**Kick-off: reclining salon chair**

Hairdressers and make-up artists want one chair for cutting, colouring and make-up. It needs arms, a reclining back, a headrest and a footrest. The stylist stands behind with both hands busy, so height and swivel lock must work by foot, with the client seated and no cable across the floor.

**Use**
- Clients up to 135 kg, about 20 a day, 250 days a year, for eight years: 40,000 swivel lockings.
- Lift of at least 120 mm. Right down, the middle of the cushion is no higher than 520 mm.
- Full lift in no more than 20 foot strokes, with no more than 350 N on the foot at any back angle.
- Full-circle swivel that can be locked.
- The back reclines by at least 30 degrees, holds at any angle, and takes 400 N from a client leaning back.
- The headrest adjusts by at least 70 mm and comes out.
- An 80 kg client may step anywhere on the footrest of the empty chair without tipping it.
- An arm takes 200 N sideways at its top front corner, as people push themselves up.
- Wet hair clippings and cleaning water get everywhere.

**Size**
- At least 430 mm clear between the arms, and no more than 750 mm wide over everything, handles included.
- Floor footprint of the base within 500 x 500 mm, because the stylist stands close.
- No more than 65 kg, for two people to carry upstairs.

**Business**
- 600 chairs a year.
- Works cost under €450, with tooling written off over two years.
- We have a general furniture and metal shop: woodworking, sewing, press and sheet work, welding, machining, assembly. Regular suppliers cover foundry work, forging, plastics, rubber, plating, painting, glass, electrics, fluid power and standard hardware.

## Design

**What the chair has to survive**

I size the seat for 1,500 N, a little over the 135 kg client, and add 300 N for the moving part of the chair. Two other cases look worse than sitting. One is a heavy client lying back at the top of the lift, which bends the column. The other is somebody stepping on the footrest before sitting down, which tips the empty chair.

**Raising a seated client by foot**

A gas column can't lift a seated client of this weight. An electric actuator needs a cable, or a battery that somebody must charge. A foot-pumped hydraulic column needs neither, so I take that.

The ram is 25 mm, on a piston in a 28 mm cylinder (616 mm²). The pressure is 1,800 / 616 = 2.9 MPa, or 29 bar. The pedal is 285 mm long and pushes a plunger through a 56.5 mm fork. In 20 degrees of pedal the plunger moves 19.6 mm, so an 18 mm plunger lifts the seat 19.6 x (18/28)² = 8.1 mm. The 140 mm lift then takes 18 strokes. A 16 mm plunger gives 6.4 mm and 22 strokes, which is too many.

The upper limit comes from the reclined client. I estimate 266 N m on the ram. At the top of the lift its bush and the piston are only 61 mm apart, so each takes 266 / 0.061 = 4.4 kN sideways, and their friction raises the pressure needed to an estimated 41 to 46 bar. The overload valve is therefore set to 46 bar. On the 18 mm plunger that is 1,170 N, plus 140 N of return spring. At the end of the stroke the levers are 56 and 247 mm, so the foot pushes 1,310 x 56 / 247 = 300 N. A 20 mm plunger would need 360 N, over the limit.

At the top the piston stops on the pump head and further strokes spill through the overload valve. A spill hole in the cylinder wall would be simpler, but the piston's O-ring would have to cross it.

Treading past a rubber buffer lowers the seat. A 3 mm nose on the plunger pushes the delivery ball off its seat, and the oil returns through a slot 1.5 x 0.8 mm, which slows the descent. Lifting the pedal turns an eccentric that presses a bronze pad on the ram and locks the swivel. One pedal at the rear does all three jobs.

**Keeping it on its feet**

Suppose I use the whole allowance: a 500 mm base with its pads centred 236 mm out, and 65 kg (638 N) centred an estimated 36 mm behind the ram. An 80 kg step (785 N) still tips the chair if the foot bar is further out than 236 + 638 x 272 / 785 = 457 mm. So a bar stretched well forward is out, and ballast is a poor cure.

I bend the struts by 85 degrees, so that they drop just ahead of the seat and the bar hangs 331 mm from the ram. I draw the base as a 490 mm square of 10 mm plate with pads at 231 mm. Taking only 500 N of chair weight, to be safe, the bar holds 500 x 267 / 100 = 1,335 N at its middle. Its ends lie 365 mm from the ram, and at the worst swivel angle they hold 500 x 264 / 134 = 985 N. A 440 mm base with pads at 206 mm would hold only 500 x 239 / 159 = 750 N there, less than an 80 kg step. The bar swings round outside the pedal, with an estimated 23 mm to spare at the tightest.

I rate the bar at 800 N. With the load at its middle, each strut, 20 x 10 mm with rounded edges, sees 800 x 0.124 / 2 = 50 N m at its mounting plate, about 94 MPa; with the load at the bar's very end I estimate at most 310 MPa, still under the yield of S355. The ram sees 800 x 0.331 = 265 N m, or 173 MPa in solid 25 mm shafting.

**The frame under the seat**

A cast seat frame would need a pattern and fixtures paid for by 1,200 chairs. With the €450 aim I weld it from laser-cut S355 instead. An 8 mm carrier holds the socket for the ram, and two 10 mm rails on edge stiffen it and rise behind as hinge ears. A 6 mm brace ties the socket's foot to the rails, so the socket is held at two heights. A cross pin in the ram sits in a notch in the socket and makes ram and seat turn together.

**A back that stops anywhere**

A ratchet is cheap but holds only in steps. A bought locking gas spring holds anywhere. It acts on a 117 mm crank on one hinge cheek, and its effective lever stays above 110 mm through the 34 degrees of recline. Locked at 3,000 N it holds 330 N m. The brief's 400 N at the top edge of the back, 511 mm above the pivot, asks for 204 N m. A rubber ring on the rod ends the recline before the spring is fully in.

The release lever runs under the left arm, as seen from the front. Its grip stands 64 mm outside the arm, which the width limit allows. It has to be pulled, and a slotted guide ends its swing, so that a knock from the side or front doesn't free the back. One from behind still can, so the grip needs a guard.

**Arms, pads and headrest**

The arms are 50 mm thick and 485 mm apart. Each hangs on two bent brackets, 80 x 6 mm. A 200 N push at the top front corner loads the front bracket with about half as much again, some 95 N m at its lower countersunk hole. Over 63 x 6² / 6 = 378 mm³ that is 250 MPa in S355.

Seat, back, arms and headrest share one construction: an 18 mm plywood board, foam, a sewn cover of leather stapled behind, and a closing panel. On seat, back and arms the bolts go into tee nuts. Washers set into the panels let the bolts clamp steel against wood, not against soft sheet. The headrest's 25 x 8 mm stem has five holes at 20 mm pitch, and a sprung ball drops into them.

**Making 600 a year**

Flat steel is laser cut, which asks for round corners and holes clear of bends. Valve block and pump head are turned and milled from bar, with straight drilled passages. The ram is cut from shafting sold ground and hard chromed, so it keeps one diameter. The cylinder is honed tube. Pedal, struts and foot bar are welded before chroming. Boards are routed, and foam is moulded without undercuts. The PP pump cover has 1 degree of draft and walls of about 2 mm, thinned to 1.4 mm under its dished top. It seals on an O-ring round the ram's guide, and a wiper keeps clippings off the ram seal. Gas spring, bushes, seals, balls, pins and screws are catalogue parts.

**Order of assembly**

The pump comes first: valves, barrel, cylinder, ram and plunger go into the block, then tank tube and head, closed by two tie bolts. After 0.25 l of oil come brake, fork, shaft, cover and cross pin. The pump is screwed to the base and the pedal pinned on. On the bench the upholstered seat receives carrier, arms, back, gas spring and footrest. The whole chair is lowered onto the ram and secured by a set screw. Headrest and detent go in last.

**Check against the brief**

- 135 kg client: not shown yet. The 1,500 N covers his 1,324 N, but the welds of socket and rails are still to be worked out.
- Lift and height: met, 140 mm, and 508 mm at the cushion's middle when right down.
- Strokes: met, 18.
- Foot force: met upright, about 200 N before friction. Reclined at the top it isn't shown: 300 N leaves out the pump's friction, and the client may not rise at 46 bar. Lowering from the very top takes an estimated 345 N, so close to the limit that it is to be tested. A softer buffer would ease it.
- Swivel: full circle, met. The lock's grip is to be tested.
- 40,000 lockings: missed without service. The brake loses full force after about 0.08 mm of pad wear, so I expect one or two shim changes. If you can't take those, the brake needs a wear adjuster.
- Recline and hold: met, 34 degrees and 330 N m.
- Headrest: met, 80 mm, and it pulls out.
- Step on the footrest: met on the sums. At the bar's end and the worst swivel angle the chair tips at 985 N against 785 N.
- Arm load: met for a single push, 250 MPa in the bracket against a yield of 355 MPa. Fatigue over 40,000 clients is to be worked out, here and at the footrest's welds.
- Width: met, 485 mm between the arms and about 670 mm overall with the lever pulled.
- Base: met, 490 mm square.
- Mass: met, about 59 kg.
- Clippings and water: to be tested.
- Cost: not costed. Parts, labour and tooling over 1,200 chairs must be added up before release.

There are three more weak spots, and all stay open. The overload valve has little margin above a reclined client at the rated load, so the ram's friction must be worked out and the valve set higher, with a softer buffer to keep lowering from the very top within 350 N on the foot. The empty, reclined chair tips at an estimated 240 N on the extended headrest, where a 440 mm base would let it tip at 180 N. Shrinking the recline to 30 degrees would add only about 25 N, so it has to be tested with somebody leaning there. A leaning adult can exceed 240 N, so a heavier base or a shorter back must be worked out first. With the seat turned right round, the footrest stands in front of the tread and has to be turned aside. It could crush a foot that reaches under it to lower the seat, so the lengths of ram and struts follow from that gap: right down, the bar's underside is 185 mm above the floor and the top of the trodden tread 64 mm, which leaves 121 mm where a foot needs 120 mm (ISO 13854). Welding tolerances can use up that 1 mm, so the ram must grow, within the 12 mm left under the cushion's limit. With a ram 40 mm shorter and struts 55 mm longer only 27 mm would be left. The short struts cost 55 mm of leg room, and the gap is to be tried with shoes on the tread.

The chair can't be released until the headrest has passed its leaning test. Would one or two changes of the brake shim in eight years suit you?

design.py (build123d, millimetres) builds the pieces and their assembly, and ends with product, the parts list, where each made piece names the folder of its shop programs. Its other words: bodies: what moves as one, the first standing still; joins: how the copies of a body hold; joints: a tree, each at 0 in the pose drawn; holds_by: the pair that keeps a setting, or hand, or load; stops: copies that meet at the end of a range; loops: pins that close a linkage; followers: pushed along until they touch; springs: their two ends; order: each copy with the way it comes from, and how far; show: about six seconds of the product at work; comes_out: pulls right out; pushed: stays until it is moved on; bends: pressed aside as the other moves; seat: steadied by a rider; carries: the load of its use; yearly: how many are made in a year; spec: the ratings, loads, sizes and flows of such a product; tolerances: datums, sizes and fits that matter, by piece. Part 1 of 3:

FILE: design.py
from functools import cache
from math import acos, asin, cos, degrees, hypot, radians, sin, sqrt, tan

from build123d import *


UP, DOWN = (Align.CENTER, Align.CENTER, Align.MIN), (Align.CENTER, Align.CENTER, Align.MAX)
CUT = Mode.SUBTRACT
RATED, STEP = 1500, 800  # newtons on the seat, and on the foot bar as a client climbs in
TIGHT = 0.03  # holes for pressed pins are reamed this much under size
PLATE, CARRIER_T, RIB = 6, 8, 10  # plate in general, the carrier, and the rails and cheeks that stand on edge
BOLT_HOLE, BOLT_SINK, ARM_SINK = 9, 18, 17  # clearance and countersinks (ISO 10642) for M8

# Base, centred under the ram
BASE, BASE_R, BASE_T = 490, 45, 10
PAD_D, PAD_T, PAD_OUT, PAD_ALONG = 25, 2, 231, 195  # floor pads, close to the edges that the chair would tip over
BASE_SCREWS, BASE_THREAD, PLUG_ROOM = [(x, y) for x in (-21, 21) for y in (-21, 21)], 17, 19

# Pump body
TANK_D, TANK_L = 80, 151
TANK_WALL, TANK_SEAT, TANK_LEAD = 3, 76, (0.8, 2.2)  # its ends are bored, with a lead-in for the O-rings
SPIGOT_D, SPIGOT_L, TANK_GROOVE, GROOVE_W = 75.9, 9, 73, 3  # for O-rings 72.5 x 2
BLOCK_FOOT, BLOCK_H, BLOCK_NECK = 22, 54, 70
TIES, TIE_L, TIE_THREAD, TIE_SINK = [(-26, 4), (26, 4)], 140, 19, (14, 9)  # tie bolts, each on a copper ring
FLANGE_T, HEAD_H, TOWER_W, LUG_H, LUG_R = 12, 74, 34, 44, 49.5  # pump head
FILLER, VENT_X, VENT_D = (28, -13), -16.5, 6  # oil filler, and the way from the top of the cylinder to the tank
COVER_H, COVER_STEP, COVER_CAP, COVER_DISH, BULGE_W, BULGE_Y = 65, 43, 76, 58, 68, -55
COVER_WALL, DRAFT, COVER_GROOVE, COVER_RING_Z = 2, 1, 31, 67  # an O-ring 31 x 2 on the ram's guide holds the cover

# Ram
RAM_D, RAM_Y, STROKE, RAISED = 25, -12, 140, 62
RAM_LEAD, CYLINDER_LEAD, SEAT_LEAD, PIN_SINK = 1.5, 0.7, (1.2, 2), 7.5  # chamfers that seals pass
RAM_BORE, RAM_ROOM, RAM_SEAL_Z, RAM_GROOVE = 25.05, 25.2, 14, 29.2  # the ram bears in its bush, clear of the head; groove for O-ring 24.5 x 2.5
RAM_BUSH_D, RAM_BUSH_L, WIPER_D, WIPER_H = 28, 20, 32, 4  # seats (H7) of the PTFE-lined bush and of the wiper above it
BORE, CYLINDER_D, CYLINDER_Z, CYLINDER_GROOVE, CYLINDER_SEAL_Z = 28, 35, 20, 32, 8  # for O-ring 31.5 x 2
PISTON_L, PISTON_GROOVE, PISTON_SEAL_Z = 18, 23.8, 4.5  # for O-ring 23.5 x 2.5
STUD_D, STUD_L, STUD_RELIEF, SPANNER_HOLES = 12, 18, 9.4, (-7, 7)  # the piston screws into the ram with thread lock
WELL_D, WELL_Z, PASSAGE_Z, PASSAGE_D, PASSAGE_L, SMALL_PLUG_L = 20, 11, 16, 4, 46, 8  # oil way under the piston
CROSS_PIN_L, CROSS_PIN_OUT, PIN_D = 30, 22, 6

# Plunger and valves
PLUNGER_Y, PLUNGER_D, PUSH_ROD_D, COLLAR_D, COLLAR_T = 20, 18, 10, 24.5, 3
BARREL_D, BARREL_TIGHT, BARREL_L, BARREL_Z, RELIEF_D, RELIEF_L = 24, 0.06, 48, 44, 20, 14
SLOT_W, SLOT_DEEP, SLOT_FROM, SLOT_TO = 1.5, 0.8, 10, 56  # the way back to the tank, which slows the descent
PUSH_SEAL_Z, PUSH_GROOVE, PUSH_BORE = -4, 13.3, 10.2  # for O-ring 9.5 x 2
BUTTON_D, BUTTON_T, BUTTON_STEM = 19, 2.5, (6, 8)  # caps the push rod
BUFFER_D, BUFFER_BORE, BUFFER_L, BUFFER_ROOM, BUFFER_Z = 19, 10.5, 14.5, 22, 1.5  # pumping ends where the button meets this rubber (70 Shore A); it takes a firmer tread to lower the seat
CHAMBER_D, CHAMBER_L, THROAT_D, SEAT_D, BALL_D, BALL_LIFT = 10.5, 30, 5, 6.5, 8, 2  # delivery valve, with a lapped seat of 90 degrees
PLUG_L, PLUG_RING = 12, 1.5  # its plug (DIN 908) and copper ring (DIN 7603)
INLET_Y, INLET_D, SMALL_POCKET, SMALL_BALL, FEED_Z = 29, 3, 5, 4, 34.5  # inlet valve
SPILL_D, SPILL_X, SPILL_Z, SPILL_OUT, SPILL_SCREW_L = 2.5, 7.5, 38, 16, 6  # overload valve: at the top of the lift it spills each stroke to the tank, at 46 bar
NOSE_D, NOSE_L = 3, 25
RETURN_SPRING = dict(wire=2.4, outer=24, active_coils=8, free_length=84)
VALVE_SPRING = dict(wire=0.6, outer=7, active_coils=7, free_length=19)
SPILL_SPRING = dict(wire=0.8, outer=4.6, active_coils=8, free_length=13, fitted_length=10.6)  # set to lift a reclined client of the rated weight against the friction of the ram's guides

# Pedal and brake
SHAFT_D, SHAFT_PLAY, SHAFT_Y, SHAFT_END = 16, 0.05, -36.5, -66
CAM_D, CAM_W, CAM_THROW, SHAFT_FLAT = 14.3, 14, 0.8, 7.05  # the brake's eccentric, flat enough to lock itself when the pedal is lifted
SHOE_D, SHOE_PLAY, SHOE_H, SHOE_T, SHIM_T = 13, 0.1, 4.5, 2.5, 2.3  # brake pad, and the hardened shim that is picked in steps of 0.05 to set its gap
FORK_HUB, FORK_EYE, FORK_GAP, FORK_ARM, FORK_NOSE, FORK_PIN_L = 26, 13, 35, 8, 8, 50
FORK_REST, PEDAL_PUMP, PEDAL_DOWN, PEDAL_UP = 12, 20, 25, 18  # degrees
SPRING_PIN_D, HUB_PIN_D, SPRING_PIN_L = 5, 6, 24  # two pins share the torque in the fork, one takes it in the hub
HUB_D, HUB_L = 25, 22
PEDAL_L, PEDAL_DIP, PEDAL_T, PEDAL_ROOT, PEDAL_EYE, PEDAL_HOLE = 285, 10, 10, 22, 24, 14.25
HEEL_W, HEEL_GAP = 14, 4  # under a whole person's weight the pedal's heel lands on the base and spares the pins
TREAD_D, TREAD_L = 23, 118
TREAD_BORE, TREAD_PIN = 13, 14  # a rubber sleeve stretched over a steel pin

# Upholstery: plywood board, foam, a border and a face sewn together, and a closing panel behind
# Rows of stitches are drawn as the furrows that they pull
SKIN, PANEL_T, BOARD_T = 1, 2, 18
BOARD_IN, TURN_IN, PANEL_IN, STAPLE_IN = 14, 34, 12, 25  # from the pad's outline
EDGE_R, SEAM_R, SEAM_LIP, FOOT_R = 10, 5, 5, (22, 40)
STITCH_DOWN, STITCH_DEEP = 9, 0.6  # the line of top stitching beside the seam
TEE_HOLE, TEE_FLANGE, TEE_T = 10, 22, 1.5  # tee nut M8 x 15
SPACER_D, SPACER_HOLE = 24, 24.5  # washers (ISO 7093) lie in the panels, so that the bolts clamp steel and board alone

# Seat: y and z from a point of its underside
SEAT_Z, SEAT_TILT = 447, 4
SEAT_AHEAD = 42  # the ram stands so far behind that point, under the sitter's hips, which keeps the reclined chair on its feet
SEAT_W, SEAT_FRONT, SEAT_REAR, SEAT_R, SEAT_REAR_R = 472, -255, 190, 60, 40
SEAT_PAD = (104, 13, 70)  # height of the seam, rise and run of the crown
CARRIER_W, CARRIER_Y, CARRIER_TAB, CARRIER_TONGUE = 184, (-165, 198), 128, 34
CARRIER_BOLTS = [(side * x, y) for side in (-1, 1) for x, y in ((78, -140), (50, 144))]
SOCKET_D, SOCKET_ROOM, SOCKET_Z, SOCKET_FLOOR, SOCKET_LEAD = 45, 62, (-46, 14), 5, 3
NOTCH, NOTCH_W, SET_SCREW_Z, SET_SCREW_L = 6, 6.8, -22, 10
BRACE_W, BRACE_L = 152, 80  # ties the socket's foot to the rails
RAIL_X, RAIL_FRONT, RAIL_Z, EAR_R = 72, -125, -32, 16

# Arms: corners of the side view as y, z and radius
WIDTH, ARM_T, ARM_Z = 585, 50, -20
ARM = [(-85, ARM_Z, 0), (180, ARM_Z, 0), (232, 275, 70), (-130, 346, 90), (-130, 90, 220)]
ARM_CURL, ARM_R, ARM_INNER_R, ARM_SEAM, SEAM_ROUND, SEAM_DEEP = 40, 9, 6, 9, 3, 1
BRACKET_Y, BRACKET_W, BRACKET_R, BRACKET_IN, BRACKET_H = (-30, 120), 80, 13, 110, 92
BRACKET_SEAT_HOLES, BRACKET_ARM_HOLES = (54, 98), (32, 78)

# Back: v runs up it from the pivot, w forward
PIVOT_Y, PIVOT_Z, LEAN = 230, 65, 10
BACK_FOOT, BACK_H, BACK_W, BACK_TOP_W, BACK_WAIST, BACK_R, BACK_ARCH = 27, 484, 508, 410, 170, 108, 10
BACK_PAD = (75, 22, 110)
HINGE_W, HINGE_V, HINGE_WINDOW, WEB = 171, (15, 207), (84, 120, 111), 60  # the back plate, and how far it lies behind the pivot
HINGE_BOLTS = [(x, v) for x in (-58, 58) for v in (75, 190)]
CHEEK_R, CHEEK_DEEP, CHEEK_TIP, CRANK, CRANK_ANGLE, CRANK_R = 15, 32, 14, 117, 20, 13
CRANK_KNEE = (-68, -24)  # the crank's front edge is hollowed to here, to clear the seat
PIVOT_D, SHOULDER_L, EYE_SCREW_L, EYE_HOLE, BUSH_D, BUSH_LEAD = 10, 16, 40, 10.1, 12, 1  # shoulder screws (ISO 7379) and their bushes

# Gas spring and release, along the spring from its front eye
GAS_L, GAS_D, GAS_ROD, GAS_STROKE, GAS_TUBE, GAS_EYE_T, EYE_Z = 318, 28, 10, 80, (140, 294), 10, -20.5
GAS_GUIDE, GAS_PISTON = 20, (22, 10)  # the back stands upright when the spring is fully out
JAM_T, BUMP_D, BUMP_BORE, BUMP_L = 5, 20, 9.5, 12  # a rubber ring on the rod ends the recline before the spring is fully in
RELEASE_W, RELEASE_H, RELEASE_Z, RELEASE_THREAD, WINDOW_W, WINDOW_Z = 32, 20, (-11, 54), 22, 10.3, (21, 38.5)
WING_X, WING_Z = -41, (16, 44)
LEVER_D, LEVER_PIN, LEVER_Z, FULCRUM, LEVER_TAIL, LEVER_SWING = 10, 4, 28, -34, 6, (-1, 4.5)
LEVER_RUN, LEVER_JOG, LEVER_R, LEVER_END, LEVER_THREAD = 50, 224, 20, 143, 21
KEEPER_T, KEEPER_R, KEEPER_X, KEEPER_FOOT, KEEPER_DEEP = 4, 5, -220, 34, 40  # lever guide
KEEPER_SLOT = 20  # its slot leaves room for the lever to rise and dip as the spring swings
GRIP_L, GRIP_D, GRIP_NECK, GRIP_R = 46, 24, 15, 5

# Headrest
REST_W, REST_TOP_W, REST_H, REST_R, REST_LEDGE = 234, 202, 148, 52, 16
REST_PAD = (62, 42, 55)
STEM_W, STEM_T, STEM_LEAD, STEM_V, REST_TRAVEL, NOTCH_PITCH, NOTCH_D = 25, 8, 2.5, (-235, 115), 80, 20, 6.5
DETENT_D, DETENT_L, DETENT_BALL, DETENT_STROKE, DETENT_NUT = 12, 22, 8, 2.5, (15, 28)  # ball plunger M12, and barrel and flange of its tee nut
STEM_SCREWS, STEM_HOLE, STEM_SINK = (48, 96), 6.6, 13.5  # for M6 (ISO 10642)
GUIDE_W, GUIDE_L, GUIDE_WALL, GUIDE_V, GUIDE_SCREWS = 60, 120, 4, -95, [(x, v) for x in (-23, 23) for v in (-48, 48)]
FLARE_L, FLARE = 10, 2.5  # the guide's mouths find the stem

# Footrest
STRUT_W, STRUT_H, STRUT_EDGE, STRUT_R = 10, 20, 4.5, 60
STRUT_BEND, STRUT_LEGS = 85, (144, 125)  # right down, the bar leaves room for a foot on the trodden tread
STRUT_X, STRUT_Y, STRUT_CANT = 43, -60, 4
BAR_D, BAR_WALL, BAR_L, BAR_CAP, COPE_D = 25, 2, 300, 4, 25.75
MOUNT_W, MOUNT_Y, MOUNT_BOLTS = 124, (-165, -52), [(x, y) for x in (-24, 24) for y in (-150, -67)]

# Sizes that follow
POINT = tan(radians(31))  # depth of a drill's point over its radius
BLOCK_Z = PAD_T + BASE_T
HEAD_Z = BLOCK_Z + BLOCK_FOOT + TANK_L
CEILING = BLOCK_Z + CYLINDER_Z + STROKE + PISTON_L - HEAD_Z
CYLINDER_L = STROKE + PISTON_L - 0.5
RAM_BUSH_Z = HEAD_H - WIPER_H - RAM_BUSH_L
PISTON_Z = BLOCK_Z + CYLINDER_Z + RAISED
RAM_L = SEAT_Z + SOCKET_Z[1] - SOCKET_FLOOR - PISTON_Z - PISTON_L
CROSS_PIN_Z = SEAT_Z + SOCKET_Z[0] + NOTCH - NOTCH_W / 2
CROSS_PIN_UP = CROSS_PIN_Z - PISTON_Z - PISTON_L
FORK_L, FORK_W = PLUNGER_Y - SHAFT_Y, FORK_GAP + 2 * FORK_ARM
SHAFT_Z = FLANGE_T + FORK_EYE / 2 + FORK_L * sin(radians(PEDAL_DOWN - FORK_REST))
HUB_PIN_X, FORK_PIN_X = SHAFT_END + HUB_L - HUB_PIN_D, (FORK_W + FORK_GAP) / 4
SHAFT_PINS = {HUB_PIN_X: HUB_PIN_D, -FORK_PIN_X: SPRING_PIN_D, FORK_PIN_X: SPRING_PIN_D}
PUMP_STROKE = FORK_L * (sin(radians(FORK_REST)) + sin(radians(PEDAL_DOWN - FORK_REST)))
RISE = FORK_L * (sin(radians(FORK_REST)) + sin(radians(PEDAL_PUMP - FORK_REST))) * (PLUNGER_D / BORE) ** 2
PLUNGER_Z = BLOCK_Z + BARREL_Z + 2 + PUMP_STROKE
PLUNGER_L = HEAD_Z - SPIGOT_L - PLUNGER_Z
PUSH_ROD_L = SPIGOT_L + FLANGE_T + PUMP_STROKE + (FORK_EYE - FORK_NOSE) / 2 - BUTTON_T
SEAT_APEX = CHAMBER_L + (CHAMBER_D - SEAT_D) / 2 * POINT + SEAT_D / 2
BALL_Z = BLOCK_Z + SEAT_APEX - BALL_D / sqrt(2)
INLET_Z = BLOCK_Z + BARREL_Z - SMALL_POCKET - (SMALL_POCKET - INLET_D) / 2 * POINT + sqrt(SMALL_BALL**2 - INLET_D**2) / 2
INLET_LIFT = BLOCK_Z + BARREL_Z - sqrt((SMALL_BALL / 2) ** 2 - (PLUNGER_Y + RELIEF_D / 2 - INLET_Y) ** 2) - INLET_Z  # until the ball meets the barrel's foot
SPILL_MOUTH = sqrt((BLOCK_NECK / 2) ** 2 - (PLUNGER_Y - SMALL_POCKET) ** 2)
SPILL_BALL_X = SPILL_X - (SMALL_POCKET - SPILL_D) / 2 * POINT + sqrt(SMALL_BALL**2 - SPILL_D**2) / 2
SPILL_SPRING_X = SPILL_BALL_X + sqrt(SMALL_BALL**2 - (SPILL_SPRING["outer"] - 2 * SPILL_SPRING["wire"]) ** 2) / 2
SPILL_SCREW_X = SPILL_SPRING_X + SPILL_SPRING["fitted_length"]
SPILL_THREAD = round(SPILL_MOUTH - SPILL_SCREW_X + 2)
PLUG_IN = PLUG_L - PLUG_RING
NOSE_Z = BALL_Z + BALL_D / 2 - BALL_LIFT + PUMP_STROKE
NOSE_DEEP = NOSE_Z + NOSE_L - PLUNGER_Z
RETURN_SPRING["fitted_length"] = PLUNGER_Z + PLUNGER_L - COLLAR_T - BLOCK_Z - BARREL_Z - BARREL_L
VALVE_SPRING["fitted_length"] = BALL_Z - sqrt(BALL_D**2 - (VALVE_SPRING["outer"] - 2 * VALVE_SPRING["wire"]) ** 2) / 2 - BLOCK_Z - PLUG_IN
SHOE_TRAVEL = CAM_THROW * sin(radians(PEDAL_UP))  # takes up the pad's gap of 0.05 and 0.06 of play in shaft and ram; the rest is the clamp's elastic squeeze, about 9 kN
HEEL_L = HEAD_Z + SHAFT_Z - BLOCK_Z - PEDAL_L * sin(radians(PEDAL_DIP + PEDAL_DOWN)) - HEEL_GAP
FLOOR_PADS = [(i * x, RAM_Y + j * y) for x, y in ((PAD_OUT, PAD_ALONG), (PAD_ALONG, PAD_OUT)) for i in (-1, 1) for j in (-1, 1)]
BOARD_FACE = SKIN + BOARD_T
ARM_X, MOUNT_Z = WIDTH / 2 - ARM_T, -CARRIER_T - PLATE
SEAT_BOLTS = CARRIER_BOLTS + [(side * (ARM_X - x), y) for side in (-1, 1) for y in BRACKET_Y for x in BRACKET_SEAT_HOLES]
ARM_BOLTS = [(y, z) for y in BRACKET_Y for z in BRACKET_ARM_HOLES]
CRANK_EYE = (-CRANK * cos(radians(CRANK_ANGLE)), -CRANK * sin(radians(CRANK_ANGLE)))
CHEEK_X = HINGE_W / 2 + RIB
GAS_X = -CHEEK_X - SHOULDER_L / 2
RELEASE_X = -GAS_X - RAIL_X - RIB - 1  # the head's inner face
GAS_SLOPE = degrees(asin((EYE_Z - PIVOT_Z + CRANK * cos(radians(CRANK_ANGLE - LEAN))) / GAS_L))
EYE_Y = PIVOT_Y + CRANK * sin(radians(CRANK_ANGLE - LEAN)) - GAS_L * cos(radians(GAS_SLOPE))
GAS_TRAVEL, GAS_REACH = GAS_TUBE[0] - RELEASE_Z[1] - JAM_T - BUMP_L, hypot(PIVOT_Y - EYE_Y, PIVOT_Z - EYE_Z)
CRANK_OUT, CRANK_IN = [degrees(acos((GAS_REACH**2 + CRANK**2 - length**2) / (2 * GAS_REACH * CRANK))) for length in (GAS_L, GAS_L - GAS_TRAVEL)]
RECLINE = CRANK_OUT - CRANK_IN
KEEPER_BOLTS = [(x - ARM_X, BRACKET_Y[1]) for x in BRACKET_SEAT_HOLES]
NOTCHES = [GUIDE_V - k for k in range(0, REST_TRAVEL + 1, NOTCH_PITCH)]

# Outlines of turned pieces, as radius and height
BLOCK = [(0, 0), (TANK_D / 2 - 0.5, 0), (TANK_D / 2, 0.5), (TANK_D / 2, BLOCK_FOOT), (SPIGOT_D / 2, BLOCK_FOOT), (SPIGOT_D / 2, BLOCK_FOOT + SPIGOT_L - 1),
         (SPIGOT_D / 2 - 0.5, BLOCK_FOOT + SPIGOT_L), (BLOCK_NECK / 2, BLOCK_FOOT + SPIGOT_L), (BLOCK_NECK / 2, BLOCK_H - 0.5), (BLOCK_NECK / 2 - 0.5, BLOCK_H), (0, BLOCK_H)]
HEAD = [(0, -SPIGOT_L), (SPIGOT_D / 2 - 0.5, -SPIGOT_L), (SPIGOT_D / 2, 1 - SPIGOT_L), (SPIGOT_D / 2, 0), (TANK_D / 2, 0), (TANK_D / 2, FLANGE_T + 1), (LUG_R, FLANGE_T + 1), (LUG_R, HEAD_H), (0, HEAD_H)]
TANK_END = [(TANK_SEAT / 2 + TANK_LEAD[0], 0), (TANK_SEAT / 2, TANK_LEAD[1]), (TANK_SEAT / 2, SPIGOT_L + 1), (TANK_D / 2 - TANK_WALL, SPIGOT_L + 3)]
BUTTON = [(0, -BUTTON_STEM[1]), (BUTTON_STEM[0] / 2 - 0.4, -BUTTON_STEM[1]), (BUTTON_STEM[0] / 2, 0.8 - BUTTON_STEM[1]), (BUTTON_STEM[0] / 2, 0), (BUTTON_D / 2, 0), (BUTTON_D / 2, BUTTON_T), (0, BUTTON_T)]
COVER_COLLAR = [(TOWER_W / 2 + r, z) for r, z in ((0.1, 0), (0.2, -9.5), (0.9, -12), (1.6, -12), (1.8, 0))]
PISTON = [(0, 0), (BORE / 2 - 0.8, 0), (BORE / 2 - 0.25, 1), (BORE / 2 - 0.25, PISTON_SEAL_Z), (BORE / 2 - 0.025, PISTON_SEAL_Z), (BORE / 2 - 0.025, PISTON_L - 0.3), (BORE / 2 - 0.325, PISTON_L),
          (STUD_D / 2, PISTON_L), (STUD_D / 2, PISTON_L + STUD_L - 1.2), (STUD_D / 2 - 1.2, PISTON_L + STUD_L), (0, PISTON_L + STUD_L)]
PLUNGER = [(0, 0), (PLUNGER_D / 2 - 0.4, 0), (PLUNGER_D / 2 - 0.015, 0.4), (PLUNGER_D / 2 - 0.015, PLUNGER_L - COLLAR_T), (COLLAR_D / 2, PLUNGER_L - COLLAR_T), (COLLAR_D / 2, PLUNGER_L),
           (PUSH_ROD_D / 2, PLUNGER_L), (PUSH_ROD_D / 2, PLUNGER_L + PUSH_ROD_L - 1.2), (PUSH_ROD_D / 2 - 0.6, PLUNGER_L + PUSH_ROD_L), (0, PLUNGER_L + PUSH_ROD_L)]


def turned(outline):
    with BuildPart() as part:
        with BuildSketch(Plane.XZ):
            Polygon(*outline, align=None)
        revolve(axis=Axis.Z)
    return part.part

def ring(outer, inner, length, z=0):
    """A plain sleeve about z, or the room of a groove; its middle lies at z + length / 2."""
    return turned([(inner / 2, z), (outer / 2, z), (outer / 2, z + length), (inner / 2, z + length)])


def drilled(d, depth):
    """The room of a blind hole that runs down from the origin and ends in the drill's point."""
    return turned([(0, 0), (0, -depth - d / 2 * POINT), (d / 2, -depth), (d / 2, 0)])


def tapped(d, pitch, depth):
    return drilled(round(d - pitch + 0.01, 1), depth + 3 * pitch) + turned([(0, 0), (0, -depth), (d / 2, -depth), (d / 2, 0)])


def rounded(corners):
    """A flat shape from its corners, each as x, y and radius."""
    with BuildSketch() as shape:
        Polygon(*[c[:2] for c in corners], align=None)
        for x, y, r in corners:
            if r:
                fillet(shape.vertices().sort_by_distance((x, y, 0))[0], r)
    return shape.sketch

# Base and pump
def make_base_plate():
    with BuildPart() as plate:
        with BuildSketch():
            with Locations((0, RAM_Y)):
                RectangleRounded(BASE, BASE, BASE_R)
            with Locations((0, PLUNGER_Y)):
                Circle(PLUG_ROOM / 2, mode=CUT)
        extrude(amount=BASE_T)
        with Locations(*[Location((x, y, 0), (180, 0, 0)) for x, y in BASE_SCREWS]):
            CounterSinkHole(BOLT_HOLE / 2, BOLT_SINK / 2, counter_sink_angle=90)
    return plate.part


def make_valve_block():
    with BuildPart() as block:
        add(turned(BLOCK))
        add(ring(TANK_D, TANK_GROOVE, GROOVE_W, BLOCK_FOOT + (SPIGOT_L - GROOVE_W) / 2), mode=CUT)
        for y, d, z in ((RAM_Y, CYLINDER_D, CYLINDER_Z), (RAM_Y, WELL_D, WELL_Z), (PLUNGER_Y, BARREL_D, BARREL_Z), (PLUNGER_Y, THROAT_D, CHAMBER_L)):
            with Locations((0, y, z)):
                Cylinder(d / 2, BLOCK_H, align=UP, mode=CUT)
        with Locations((0, RAM_Y, BLOCK_H)):  # lead-in for the cylinder's O-ring
            Cone(CYLINDER_D / 2, CYLINDER_D / 2 + SEAT_LEAD[0], SEAT_LEAD[1], align=DOWN, mode=CUT)
        with Locations((0, PLUNGER_Y, SEAT_APEX)):  # seat of the delivery ball
            Cone(BALL_D / 2, 0, BALL_D / 2, align=DOWN, mode=CUT)
        with Locations(Location((0, PLUNGER_Y, 0), (180, 0, 0))):  # chamber of the delivery ball
            add([drilled(CHAMBER_D, CHAMBER_L), tapped(12, 1.5, PLUG_IN + 3)], mode=CUT)
        with Locations(Location((0, TANK_D / 2, PASSAGE_Z), (-90, 0, 0))):  # passage to the ram
            add([drilled(PASSAGE_D, PASSAGE_L), tapped(8, 1, SMALL_PLUG_L + 3)], mode=CUT)
        with Locations((0, INLET_Y, BARREL_Z)):  # seat of the inlet ball
            add([drilled(SMALL_POCKET, SMALL_POCKET), drilled(INLET_D, BARREL_Z - FEED_Z + 2)], mode=CUT)
        with Locations(Location((0, BLOCK_NECK / 2, FEED_Z), (-90, 0, 0))):  # feed from the tank
            add(drilled(INLET_D, BLOCK_NECK / 2 - INLET_Y), mode=CUT)
        with Locations(Location((SPILL_MOUTH, PLUNGER_Y, SPILL_Z), (0, 90, 0))):  # overload valve, and its outlet
            add([tapped(6, 1, SPILL_THREAD), drilled(SMALL_POCKET, SPILL_MOUTH - SPILL_X), drilled(SPILL_D, SPILL_MOUTH - 2)], mode=CUT)
        with Locations((SPILL_OUT, PLUNGER_Y, BLOCK_H)):
            add(drilled(SPILL_D, BLOCK_H - SPILL_Z), mode=CUT)
        with Locations(*[(x, y, BLOCK_H) for x, y in TIES]):
            add(tapped(8, 1.25, TIE_THREAD), mode=CUT)
        with Locations(*[Location((x, y, 0), (180, 0, 0)) for x, y in BASE_SCREWS]):
            add(tapped(8, 1.25, BASE_THREAD), mode=CUT)
    return block.part


def make_tank_tube():
    return turned([(TANK_D / 2, 0), *TANK_END, *[(r, TANK_L - z) for r, z in TANK_END[::-1]], (TANK_D / 2, TANK_L)])


def tower():
    with BuildSketch() as plan:
        with Locations((0, RAM_Y)):
            Circle(TOWER_W / 2)
            Rectangle(TOWER_W, LUG_R, align=(Align.CENTER, Align.MAX))
    return plan.sketch


def make_pump_head():
    with BuildPart() as head:
        Cylinder(TANK_D / 2, FLANGE_T, align=UP)
        Cylinder(TANK_D / 2, SPIGOT_L, align=DOWN)
        extrude(tower(), LUG_H)
        with Locations((0, RAM_Y)):
            Cylinder(TOWER_W / 2, HEAD_H, align=UP)
        add(turned(HEAD), mode=Mode.INTERSECT)
        add(ring(TANK_D, TANK_GROOVE, GROOVE_W, -(SPIGOT_L + GROOVE_W) / 2), mode=CUT)
        with Locations((0, RAM_Y, CEILING)):
            Cylinder(CYLINDER_D / 2, HEAD_H, align=DOWN, mode=CUT)
            Cylinder(RAM_ROOM / 2, HEAD_H, align=UP, mode=CUT)
        with Locations((0, RAM_Y, HEAD_H)):
            Cylinder(RAM_BUSH_D / 2, HEAD_H - RAM_BUSH_Z, align=DOWN, mode=CUT)
            Cylinder(WIPER_D / 2, WIPER_H, align=DOWN, mode=CUT)
        with Locations(Location((VENT_X, RAM_Y, -SPIGOT_L), (180, 0, 0))):
            add(drilled(VENT_D, SPIGOT_L + CEILING + 2), mode=CUT)
        with Locations((*FILLER, FLANGE_T)):
            add([tapped(8, 1, SMALL_PLUG_L + 3), drilled(7, FLANGE_T + SPIGOT_L)], mode=CUT)
        with Locations((0, PLUNGER_Y, BUFFER_Z)):
            Cylinder(BUFFER_ROOM / 2, FLANGE_T, align=UP, mode=CUT)
        with Locations((0, RAM_Y, COVER_RING_Z)):
            add(ring(TANK_D, COVER_GROOVE, GROOVE_W, -GROOVE_W / 2), mode=CUT)
        with Locations((0, RAM_Y, RAM_SEAL_Z)):
            Cylinder(RAM_GROOVE / 2, GROOVE_W, mode=CUT)
        with Locations((0, PLUNGER_Y, PUSH_SEAL_Z)):
            Hole(PUSH_BORE / 2)
            Cylinder(PUSH_GROOVE / 2, GROOVE_W, mode=CUT)
        with Locations(*[(x, y, FLANGE_T) for x, y in TIES]):
            CounterBoreHole(BOLT_HOLE / 2, TIE_SINK[0] / 2, TIE_SINK[1])
        with Locations((0, SHAFT_Y, SHAFT_Z)):
            Cylinder(SHAFT_D / 2, TANK_D, rotation=(0, 90, 0), mode=CUT)
        with Locations(Location((0, RAM_Y, SHAFT_Z), (90, 0, 0))):  # guide of the brake pad
            Cylinder(SHOE_D / 2, LUG_R, align=UP, mode=CUT)
    return head.part


def make_cylinder():
    with BuildPart() as tube:
        add(ring(CYLINDER_D - 0.1, BORE, CYLINDER_L))
        chamfer(tube.edges().filter_by(GeomType.CIRCLE), CYLINDER_LEAD)
        add(ring(CYLINDER_D, CYLINDER_GROOVE, GROOVE_W, CYLINDER_SEAL_Z - GROOVE_W / 2), mode=CUT)
    return tube.part


def make_ram():
    with BuildPart() as ram:
        Cylinder(RAM_D / 2, RAM_L, align=UP)
        chamfer(ram.edges().sort_by(Axis.Z)[-1], RAM_LEAD)
        add(tapped(STUD_D, 1.75, STUD_L + 3), rotation=(180, 0, 0), mode=CUT)
        with Locations(*[Location((side * RAM_D / 2, 0, CROSS_PIN_UP), (0, side * 90, 0)) for side in (-1, 1)]):
            CounterSinkHole(PIN_D / 2, PIN_SINK / 2, RAM_D, counter_sink_angle=90)
    return ram.part


def make_piston():
    with BuildPart() as piston:
        add(turned(PISTON))
        add(ring(BORE, PISTON_GROOVE, GROOVE_W, PISTON_SEAL_Z - GROOVE_W / 2), mode=CUT)
        add(ring(BORE, STUD_RELIEF, 3, PISTON_L), mode=CUT)
        with Locations(*[Location((x, 0, 0), (180, 0, 0)) for x in SPANNER_HOLES]):
            add(drilled(4, 5), mode=CUT)
    return piston.part


def make_barrel():
    with BuildPart() as barrel:
        add(ring(BARREL_D + BARREL_TIGHT, PLUNGER_D, BARREL_L))
        chamfer(barrel.edges().filter_by(GeomType.CIRCLE).group_by(SortBy.RADIUS)[-1], 0.4)
        chamfer(barrel.edges().filter_by(GeomType.CIRCLE).group_by(SortBy.RADIUS)[0].sort_by(Axis.Z)[-1], 0.5)
        Cylinder(RELIEF_D / 2, RELIEF_L, align=UP, mode=CUT)
    return barrel.part


def make_plunger():
    with BuildPart() as plunger:
        add(turned(PLUNGER))
        add(drilled(NOSE_D - TIGHT, NOSE_DEEP + 1), rotation=(180, 0, 0), mode=CUT)
        with Locations((0, 0, PLUNGER_L + PUSH_ROD_L)):
            add(drilled(BUTTON_STEM[0] - TIGHT, BUTTON_STEM[1] + 2), mode=CUT)
        with BuildSketch(Plane.YZ.offset(PLUNGER_D / 2 - SLOT_DEEP)):
            with Locations((0, (SLOT_FROM + SLOT_TO) / 2)):
                SlotOverall(SLOT_TO - SLOT_FROM, SLOT_W, rotation=90)
        extrude(amount=SLOT_DEEP, mode=CUT)
    return plunger.part


def make_push_button():
    return turned(BUTTON)


def make_release_buffer():
    return ring(BUFFER_D, BUFFER_BORE, BUFFER_L)


def coil(spring):
    return ring(spring["outer"], spring["outer"] - 2 * spring["wire"], spring["fitted_length"])


def make_return_spring():
    return coil(RETURN_SPRING)


def make_valve_spring():
    return coil(VALVE_SPRING)


def make_overload_spring():
    return coil(SPILL_SPRING)


def make_pedal_shaft():
    with BuildPart() as shaft:
        with Locations((0, 0, SHAFT_END)):
            Cylinder((SHAFT_D - SHAFT_PLAY) / 2, FORK_W / 2 - SHAFT_END, align=UP)
        chamfer(shaft.edges().filter_by(GeomType.CIRCLE), 0.6)
        with Locations((CAM_THROW, 0)):
            add(ring(2 * SHAFT_D, CAM_D, CAM_W, -CAM_W / 2), mode=CUT)
        with Locations((0, SHAFT_FLAT, CAM_W / 2)):  # lets the shaft in past the brake pad
            Box(SHAFT_D, SHAFT_D, FORK_W, align=(Align.CENTER, Align.MIN, Align.MIN), mode=CUT)
        for z, d in SHAFT_PINS.items():
            with Locations(Location((0, 0, z), (0, 0, FORK_REST))):
                Cylinder(d / 2, 2 * SHAFT_D, rotation=(0, 90, 0), mode=CUT)
    return shaft.part


def make_fork_arm():
    """Two straddle the ram's guide; the hardened pin between them bears on the push rod."""
    with BuildPart() as arm:
        lean = asin((FORK_HUB - FORK_EYE) / 2 / FORK_L)
        with BuildSketch():
            Circle(FORK_HUB / 2)
            with Locations((FORK_L, 0)):
                Circle(FORK_EYE / 2)
            flank = [(FORK_L + FORK_EYE / 2 * sin(lean), FORK_EYE / 2 * cos(lean)), (FORK_HUB / 2 * sin(lean), FORK_HUB / 2 * cos(lean))]
            Polygon(*flank, *[(x, -y) for x, y in flank[::-1]], align=None)
        extrude(amount=FORK_ARM)
        Hole(SHAFT_D / 2)
        with Locations((FORK_L, 0)):
            Hole((FORK_NOSE - TIGHT) / 2)
        with Locations((0, 0, FORK_ARM / 2)):
            Cylinder(SPRING_PIN_D / 2, 2 * FORK_HUB, rotation=(90, 0, 0), mode=CUT)
    return arm.part


def make_brake_pad():
    with BuildPart() as pad:
        Cylinder((SHOE_D - SHOE_PLAY) / 2, SHOE_H, align=UP)
        with Locations((0, 0, SHOE_T + RAM_D / 2)):
            Cylinder(RAM_D / 2, 2 * SHOE_D, rotation=(90, 0, 0), mode=CUT)
    return pad.part


def hood(wall):
    """The pump cover as a solid, less a wall."""
    with BuildPart() as body:
        with BuildSketch():
            Circle(TANK_D / 2 - wall)
            with Locations((0, BULGE_Y + wall)):
                RectangleRounded(BULGE_W - 2 * wall, -BULGE_Y, 6 - wall, align=(Align.CENTER, Align.MIN))
        extrude(amount=COVER_STEP - wall, taper=DRAFT)
        fillet(body.edges().group_by(Axis.Z)[-1], 0.5 if wall else 1)
        with BuildSketch(Plane.XY.offset(COVER_STEP - wall)):
            Circle(COVER_CAP / 2 - wall)
        extrude(amount=COVER_H - COVER_STEP, taper=DRAFT)
        fillet(body.edges().group_by(Axis.Z)[-1], 3 - wall)
    return body.part


def make_pump_cover():
    with BuildPart() as cover:
        add(hood(0))
        add(hood(COVER_WALL), mode=CUT)
        with Locations((0, 0, COVER_H)):
            Cylinder(COVER_DISH / 2, 0.6, align=DOWN, mode=CUT)
        with Locations((0, RAM_Y, COVER_H - COVER_WALL)):  # collar that slips over the ring on the ram's guide
            add(turned(COVER_COLLAR))
            Hole(RAM_D / 2 + 0.5)
        with BuildSketch(Plane.YZ.offset(COVER_WALL + 1 - BULGE_W / 2)):  # slot for the pedal shaft
            y, z = SHAFT_Y, SHAFT_Z - FLANGE_T + SHAFT_D / 2 + 1
            add(rounded([(y - 10.5, -1, 0), (y + 10.5, -1, 0), (y + 9, z, 8.5), (y - 9, z, 8.5)]))
        extrude(amount=-2 * COVER_WALL, mode=CUT)
    return cover.part


def make_pedal_hub():
    with BuildPart() as hub:
        add(ring(HUB_D, SHAFT_D, HUB_L))
        chamfer(hub.edges().filter_by(GeomType.CIRCLE), 0.6)
        with Locations((0, 0, HUB_PIN_X - SHAFT_END)):
            Cylinder(HUB_PIN_D / 2, 2 * HUB_D, rotation=(0, 90, 0), mode=CUT)
    return hub.part


def make_pedal_arm():
    with BuildPart() as arm:
        with BuildSketch():
            Polygon((9, -PEDAL_ROOT / 2), (PEDAL_L, -TREAD_PIN / 2), (PEDAL_L, TREAD_PIN / 2), (9, PEDAL_ROOT / 2), align=None)
            Circle(HUB_D / 2, mode=CUT)
            with Locations((PEDAL_L, 0)):
                add(Rot(Z=PEDAL_DIP + PEDAL_DOWN) * rounded([(-HEEL_W / 2, 0, 0), (-HEEL_W / 2, -HEEL_L, 5), (HEEL_W / 2, -HEEL_L, 5), (HEEL_W / 2, 0, 0)]))
                Circle(PEDAL_EYE / 2)
                Circle(PEDAL_HOLE / 2, mode=CUT)
        extrude(amount=PEDAL_T)
    return arm.part


def make_tread_pin():
    with BuildPart() as pin:
        Cylinder(TREAD_PIN / 2, PEDAL_T + TREAD_L, align=UP)
    return pin.part


def make_tread():
    return ring(TREAD_D, TREAD_BORE, TREAD_L)


# Steelwork under the seat. Plates too long for the tumbler have their edges brushed, which is not drawn
def holed(shape, thickness, *holes):
    """A plate from its outline and its holes, each as diameter and places."""
    with BuildPart() as plate:
        extrude(shape, thickness)
        for d, places in holes:
            with Locations(*places):
                Hole(d / 2)
    return plate.part


def on_ram(z):
    """Where the ram's axis passes this height of the tilted seat."""
    return 0, SEAT_AHEAD - z * tan(radians(SEAT_TILT))


def make_carrier():
    """The tab on its left carries the lug of the gas spring; at the rear it narrows to pass between the cheeks, and its tongue ties the hinge ears."""
    x, neck, (front, rear), y = CARRIER_W / 2, RAIL_X + RIB, CARRIER_Y, round(EYE_Y)
    right = [(x, front, 15), (x, rear - 90, 60), (neck, rear - 35, 60), (neck, rear, 0), (RAIL_X, rear, 0), (RAIL_X, rear + CARRIER_TONGUE, 0)]
    left = [(-p[0], *p[1:]) for p in right[::-1]]
    tab = [(-x, y + 50, 20), (-CARRIER_TAB, y + 20, 6), (-CARRIER_TAB, y - 20, 6), (-x, y - 50, 20)]
    shape = rounded([*right, *left[:-1], *tab, left[-1]])
    return holed(shape, CARRIER_T, (BOLT_HOLE, CARRIER_BOLTS), (8, MOUNT_BOLTS), (SOCKET_D + 0.8, [on_ram(-CARRIER_T / 2)]))


def make_socket_brace():
    x, y = BRACE_W / 2, BRACE_L / 2
    return holed(rounded([(-x, -y, 4), (x, -y, 4), (x, y, 4), (-x, y, 4)]), PLATE, (SOCKET_D + 0.8, [(0, 0)]))

def make_socket():
    with BuildPart() as socket:
        length = SOCKET_Z[1] - SOCKET_Z[0]
        Cylinder(SOCKET_D / 2, length, align=UP)
        chamfer(socket.edges().group_by(Axis.Z)[0], SOCKET_LEAD)
        Cylinder(RAM_BORE / 2, length - SOCKET_FLOOR, align=UP, mode=CUT)
        chamfer(socket.edges().group_by(Axis.Z)[0].sort_by(SortBy.RADIUS)[0], 1)
        Box(SOCKET_D, NOTCH_W, NOTCH, align=(Align.MAX, Align.CENTER, Align.MIN), mode=CUT)
        with Locations(Location((0, 0, SET_SCREW_Z - SOCKET_Z[0]), (-90, 0, 0))):
            Cylinder(4, SOCKET_D, align=UP, mode=CUT)
    return socket.part

def make_rail():
    """Stiffens the carrier and rises behind it as a hinge ear. Both holes are tapped M8 for shoulder screws."""
    rear, top = PIVOT_Y + EAR_R, PIVOT_Z + EAR_R
    side = rounded([(RAIL_FRONT, -CARRIER_T, 0), (RAIL_FRONT, -CARRIER_T - 6, 0), (EYE_Y - 20, RAIL_Z, 60), (rear, RAIL_Z, 25),
                    (rear, top, EAR_R - 1), (PIVOT_Y - EAR_R, top, EAR_R - 1), (CARRIER_Y[1], 0, 0), (CARRIER_Y[1], -CARRIER_T, 0)])
    return holed(side, RIB, (8, [(PIVOT_Y, PIVOT_Z), (EYE_Y, EYE_Z)]))


def make_spring_lug():
    shape = rounded([(-14, -CARRIER_T, 0), (-14, RAIL_Z, 11), (14, RAIL_Z, 11), (14, -CARRIER_T, 0)])
    return holed(shape, PLATE, (PIVOT_D, [(0, EYE_Z)]))


def make_back_plate():
    with BuildSketch() as shape:
        with Locations((0, sum(HINGE_V) / 2)):
            Rectangle(HINGE_W, HINGE_V[1] - HINGE_V[0])
        with Locations((0, HINGE_WINDOW[2])):
            RectangleRounded(*HINGE_WINDOW[:2], 20, mode=CUT)
    return holed(shape.sketch, PLATE, (BOLT_HOLE, HINGE_BOLTS))


def cheek(foot, outer_face, *holes):
    """In v and w: from the pivot it passes under the back's pad, and runs up beside the back plate as a rib."""
    rear, top = -WEB - CHEEK_DEEP, HINGE_V[1]
    side = rounded([*foot, (-CHEEK_R, rear, 30), (BACK_FOOT + 30, rear, 200), (top, -WEB - CHEEK_TIP, 5), (top, -WEB, 0), (BACK_FOOT - 10, -WEB, 20), (CHEEK_R, CHEEK_R, 12)])
    with BuildPart() as plate:
        add(holed(side, RIB, (BUSH_D, [(0, 0)]), *holes))
        chamfer(plate.edges().sort_by_distance((0, 0, outer_face))[0], BUSH_LEAD)
    return plate.part


def make_hinge_cheek():
    return cheek([(-CHEEK_R, CHEEK_R, 12)], RIB)


def make_crank_cheek():
    v, w = CRANK_EYE
    foot = [(-CHEEK_R - 8, CHEEK_R, 30), (*CRANK_KNEE, 30), (v - CRANK_R, w + CRANK_R, 12), (v - CRANK_R, w - CRANK_R, 12), (CRANK_KNEE[0], -WEB, 60)]
    return cheek(foot, 0, (8, [CRANK_EYE]))


def make_arm_bracket():
    """The origin lies where the seat's underside meets the arm's inner face."""
    with BuildPart() as bracket:
        with BuildSketch(Plane.XZ):
            add(rounded([(-BRACKET_IN, -PLATE, 0), (0, -PLATE, BRACKET_R + PLATE), (0, BRACKET_H, 0), (-PLATE, BRACKET_H, 0), (-PLATE, 0, BRACKET_R), (-BRACKET_IN, 0, 0)]))
        extrude(amount=BRACKET_W / 2, both=True)
        with Locations(*[(-x, 0) for x in BRACKET_SEAT_HOLES]):
            Hole(BOLT_HOLE / 2)
        with Locations(*[Location((-PLATE, 0, z), (0, -90, 0)) for z in BRACKET_ARM_HOLES]):
            CounterSinkHole(BOLT_HOLE / 2, ARM_SINK / 2, counter_sink_angle=90)
    return bracket.part


def release_outline():
    """In x and along the spring."""
    inner, outer, (front, rear), (low, high) = RELEASE_X, RELEASE_X - RELEASE_W, RELEASE_Z, WING_Z
    return rounded([(inner, front, 0), (inner, rear, 0), (outer, rear, 0), (outer, high, 4), (WING_X, high, 2), (WING_X, low, 2), (outer, low, 2), (outer, front, 0)])


def make_release_head():
    with BuildPart() as head:
        extrude(Plane.XZ * release_outline(), RELEASE_H / 2, both=True)
        with BuildSketch(Plane.YZ):
            Circle(EYE_HOLE / 2)
            with Locations((0, sum(WINDOW_Z) / 2)):
                SlotOverall(WINDOW_Z[1] - WINDOW_Z[0], WINDOW_W, rotation=90)
        extrude(amount=WING_X, both=True, mode=CUT)
        with Locations((0, 0, RELEASE_Z[1])):  # M10 x 1, the thread of the gas spring's rod
            Cylinder(GAS_ROD / 2, RELEASE_THREAD, align=DOWN, mode=CUT)
        with Locations((FULCRUM, 0, LEVER_Z)):
            Cylinder((LEVER_PIN - TIGHT) / 2, 2 * RELEASE_H, rotation=(90, 0, 0), mode=CUT)
    return head.part


def make_bump_stop():
    return ring(BUMP_D, BUMP_BORE, BUMP_L)


@cache
def lever_path():
    with BuildLine() as path:
        run = Line((LEVER_TAIL, 0), (LEVER_TAIL - LEVER_RUN, 0))
        back = JernArc(run @ 1, run % 1, LEVER_R, -90)
        jog = Line(back @ 1, back @ 1 + (back % 1) * LEVER_JOG)
        out = JernArc(jog @ 1, jog % 1, LEVER_R, 90)
        Line(out @ 1, out @ 1 + (out % 1) * LEVER_END)
    return path.wire()


def make_recline_lever():
    with BuildPart() as lever:
        with BuildSketch(Plane.YZ.offset(LEVER_TAIL)):
            Circle(LEVER_D / 2)
        sweep(path=lever_path())
        with Locations((FULCRUM, 0)):
            Cylinder(LEVER_PIN / 2 + 0.1, 2 * LEVER_D, rotation=(-GAS_SLOPE, 0, 0), mode=CUT)
    return lever.part


def slot_end(swing):
    """Where the flank of the swung lever meets the guide's leg, as y and z."""
    hinge = Axis((GAS * Pos(FULCRUM, 0, LEVER_Z)).position, way(GAS, 0, -1, 0))
    rod = SEAT.inverse() * (LEVER * lever_path().edges()[-1]).rotate(hinge, swing)
    middle = rod @ 0 + (rod % 0) * ((KEEPER_X + KEEPER_T / 2 - (rod @ 0).X) / (rod % 0).X)
    flank = (LEVER_D / 2 + 0.1) / cos(radians(swing)) * (-1 if swing > 0 else 1) - KEEPER_T / 2 * tan(radians(swing))
    return Vector(middle.Y, middle.Z) + Vector(flank, 0).rotate(Axis.Z, -GAS_SLOPE)


def guide_leg():
    """In y and z; the slot carries the lever near its grip, and ends its swing both ways."""
    start, end = map(slot_end, LEVER_SWING)
    front, edge, rear = BRACKET_Y[1] - KEEPER_FOOT / 2, BRACKET_Y[1] + KEEPER_FOOT, round(start.X) + 10
    top, low = -PLATE - KEEPER_T - KEEPER_R, -PLATE - KEEPER_DEEP
    with BuildSketch() as leg:
        add(rounded([(front, top, 0), (front, low + 8, 8), (edge, low, 100), (rear, low, 14), (rear, -PLATE, 14), (edge + 35, -PLATE, 10), (edge + 15, top, 10)]))
        with Locations((start + end) / 2):
            RectangleRounded((end - start).length, KEEPER_SLOT, LEVER_D / 2, rotation=-GAS_SLOPE, mode=CUT)
    return leg.sketch


def guide_foot():
    y, root, tip = BRACKET_Y[1], KEEPER_X + KEEPER_T + KEEPER_R, BRACKET_IN - ARM_X
    return rounded([(root, y - KEEPER_FOOT / 2, 0), (tip, y - KEEPER_FOOT / 2, 6), (tip, y + KEEPER_FOOT / 2, 6), (root + 25, y + KEEPER_FOOT, 20), (root, y + KEEPER_FOOT, 0)])


def make_lever_guide():
    """A folded angle under the left rear arm bracket, in the seat's coordinates."""
    with BuildPart() as guide:
        extrude(Plane.XY.offset(-PLATE) * guide_foot(), KEEPER_T, dir=(0, 0, -1))
        with BuildSketch(Plane.XZ.offset(KEEPER_FOOT / 2 - BRACKET_Y[1])):
            with Locations((KEEPER_X + KEEPER_T + KEEPER_R, -PLATE - KEEPER_T - KEEPER_R)):
                Circle(KEEPER_R + KEEPER_T, align=Align.CENTER)
                Circle(KEEPER_R, mode=CUT)
                Rectangle(KEEPER_FOOT, KEEPER_FOOT, align=(Align.MAX, Align.MIN), mode=Mode.INTERSECT)
        extrude(amount=-1.5 * KEEPER_FOOT)
        extrude(Plane.YZ.offset(KEEPER_X) * guide_leg(), KEEPER_T, dir=(1, 0, 0))
        with Locations(*KEEPER_BOLTS):
            Hole(BOLT_HOLE / 2, 2 * PLATE)
    return guide.part


def make_lever_grip():
    with BuildPart() as grip:
        Cone(GRIP_NECK / 2, GRIP_D / 2, GRIP_L, align=UP)
        fillet(grip.edges().filter_by(GeomType.CIRCLE).sort_by(Axis.Z)[-1], GRIP_R)
        add(tapped(LEVER_D, 1.5, LEVER_THREAD), rotation=(180, 0, 0), mode=CUT)
    return grip.part


# Footrest
def make_footrest_plate():
    x, (front, rear) = MOUNT_W / 2, MOUNT_Y
    return holed(rounded([(-x, front, 6), (x, front, 6), (x, rear, 6), (-x, rear, 6)]), PLATE, (BOLT_HOLE, MOUNT_BOLTS))


@cache
def strut_path():
    with BuildLine() as path:
        leg = Line((0, 0), (STRUT_LEGS[0], 0))
        knee = JernArc(leg @ 1, leg % 1, STRUT_R, -STRUT_BEND)
        Line(knee @ 1, knee @ 1 + (knee % 1) * STRUT_LEGS[1])
    return path.wire()


BAR_AT = strut_path() @ 1 + (strut_path() % 1) * 7


def make_strut():
    with BuildPart() as strut:
        with BuildSketch(Plane.YZ):
            RectangleRounded(STRUT_H, STRUT_W, STRUT_EDGE)
        sweep(path=strut_path())
        with Locations(BAR_AT):  # coped to the foot bar
            Hole(COPE_D / 2)
    return strut.part


def make_foot_bar():
    return ring(BAR_D, BAR_D - 2 * BAR_WALL, BAR_L, -BAR_L / 2)


# Upholstery. Each pad lies on its back: z runs from the turn-in to the face
@cache
def outline(pad, inset=0):
    with BuildSketch() as shape:
        if pad == "seat":
            x = SEAT_W / 2
            add(rounded([(-x, SEAT_FRONT, SEAT_R), (x, SEAT_FRONT, SEAT_R), (x, SEAT_REAR, SEAT_REAR_R), (-x, SEAT_REAR, SEAT_REAR_R)]))
        elif pad == "arm":
            add(rounded(ARM))
        else:
            w, top, waist, h, arch, r = (BACK_W, BACK_TOP_W, BACK_WAIST, BACK_H, BACK_ARCH, BACK_R) if pad == "back" else (REST_W, REST_TOP_W, 50, REST_H, 3, REST_R)
            foot = REST_LEDGE if pad == "bolster" else 0
            with BuildLine():
                Line((-w / 2, foot), (w / 2, foot))
                for side in (-1, 1):
                    Line((side * w / 2, foot), (side * w / 2, waist))
                    TangentArc((side * w / 2, waist), (side * top / 2, h - arch), tangent=(0, 1))
                ThreePointArc((-top / 2, h - arch), (0, h), (top / 2, h - arch))
            make_face()
            fillet(shape.vertices().group_by(Axis.Y)[-1], r)
            fillet(shape.vertices().group_by(Axis.Y)[0], FOOT_R[pad == "back"])
        if inset:
            offset(amount=-inset, kind=Kind.INTERSECTION)
    with BuildSketch() as lines_and_arcs:
        with BuildLine():
            for edge in shape.edges():
                add(edge) if edge.geom_type == GeomType.LINE else ThreePointArc(edge @ 0, edge @ 0.5, edge @ 1)
        make_face()
    return lines_and_arcs.sketch


PADS = {"seat": ("seat", *SEAT_PAD), "back": ("back", *BACK_PAD), "rest": ("bolster", *REST_PAD)}


@cache
def walls(pad, inset):
    with BuildPart() as body:
        extrude(Plane.XY.offset(inset) * outline(pad, inset), PADS[pad][1] - 2 * inset)
        fillet(body.edges().group_by(Axis.Z)[0], EDGE_R - inset)
        fillet(body.edges().group_by(Axis.Z)[-1], SEAM_R - inset)
    return body.part


@cache
def crown(pad, inset, sunk=0):
    """The domed face of a pad: a quarter ellipse all round, from the seam inward."""
    face, seam, rise, run = PADS[pad]
    edge = outline(face, SEAM_R + inset)
    box, slices = edge.bounding_box(), []
    for angle in map(radians, range(0, 91, 6)):
        less = 2 * (run - inset) * (1 - cos(angle))
        slices.append(Pos(Z=seam - sunk + (rise - inset + sunk) * sin(angle)) * scale(edge, (1 - less / box.size.X, 1 - less / box.size.Y, 1), about=box.center()))
    with BuildPart() as dome:
        loft(slices)
    return dome.part


def turn_in(pad, inset=0):
    """The opening at the back of a cover."""
    with BuildPart() as opening:
        extrude(Plane.XY.offset(2 * SKIN) * outline(pad, TURN_IN + inset), -BOARD_T)
    return opening.part


def openings(pad, inset=0):
    """Those of a border: at the back, under the face, and where the headrest's stem passes."""
    with BuildPart() as rooms:
        add(turn_in(pad, inset))
        extrude(Plane.XY.offset(PADS[pad][1] - 2 * SKIN) * outline(PADS[pad][0], SEAM_R + SEAM_LIP + inset), BOARD_T)
        if pad != "seat":
            with BuildSketch(Plane.XZ.offset(-BACK_H if pad == "back" else 0)):
                with Locations((0, BOARD_FACE + STEM_T / 2)):
                    RectangleRounded(STEM_W + 4 - 2 * inset, STEM_T + 4 - 2 * inset, 3 - inset)
            extrude(amount=10, both=True)
    return rooms.part


def hollowed(outside, *rooms):
    with BuildPart() as skin:
        add(outside)
        for room in rooms:
            add(room, mode=CUT)
    return skin.part


@cache
def stitched(pad, inset):
    """The walls of a pad, with the furrow of the top stitching."""
    line = Pos(Z=PADS[pad][1] - STITCH_DOWN) * outline(pad, STITCH_DEEP - SEAM_ROUND).wire()
    with BuildPart() as furrow:
        with BuildSketch(Plane(line @ 0, z_dir=line % 0)):
            Circle(SEAM_ROUND + inset)
        sweep(path=line)
    return hollowed(walls(pad, inset), furrow.part)


def border(pad):
    return hollowed(stitched(pad, 0), stitched(pad, SKIN), openings(pad))


def face(pad):
    return hollowed(crown(pad, 0), crown(pad, SKIN))


def foam(pad, *pockets):
    """Pockets are width, from and to along the pad, and depth above the board."""
    dome = crown(pad, SKIN, SKIN)
    with BuildPart() as cushion:
        add([walls(pad, SKIN), dome])
        extrude(outline(pad, BOARD_IN), BOARD_FACE, mode=CUT)
        for width, low, high, deep in pockets:
            with Locations((0, (low + high) / 2)):
                Box(width, high - low, BOARD_FACE + deep, align=UP, mode=CUT)
    return cushion.part


def flat(pad, inset, thickness, *holes):
    with BuildPart() as sheet:
        extrude(outline(pad, inset), thickness)
        for d, places in holes:
            with Locations(*places):
                Hole(d / 2)
    return sheet.part


def make_seat_board():
    return flat("seat", BOARD_IN, BOARD_T, (TEE_HOLE, SEAT_BOLTS), (SOCKET_ROOM, [on_ram(0)]))


def make_seat_foam():
    return foam("seat")


def make_seat_border():
    return border("seat")


def make_seat_face():
    return face("seat")


def make_dust_cloth():
    return flat("seat", PANEL_IN, PANEL_T, (SPACER_HOLE, SEAT_BOLTS), (SOCKET_ROOM, [on_ram(0)]))


BACK_BOLTS = [(x, v - BACK_FOOT) for x, v in HINGE_BOLTS]
DETENT = (0, BACK_H + GUIDE_V)
GUIDE_PILOTS = [(x, DETENT[1] + v) for x, v in GUIDE_SCREWS]
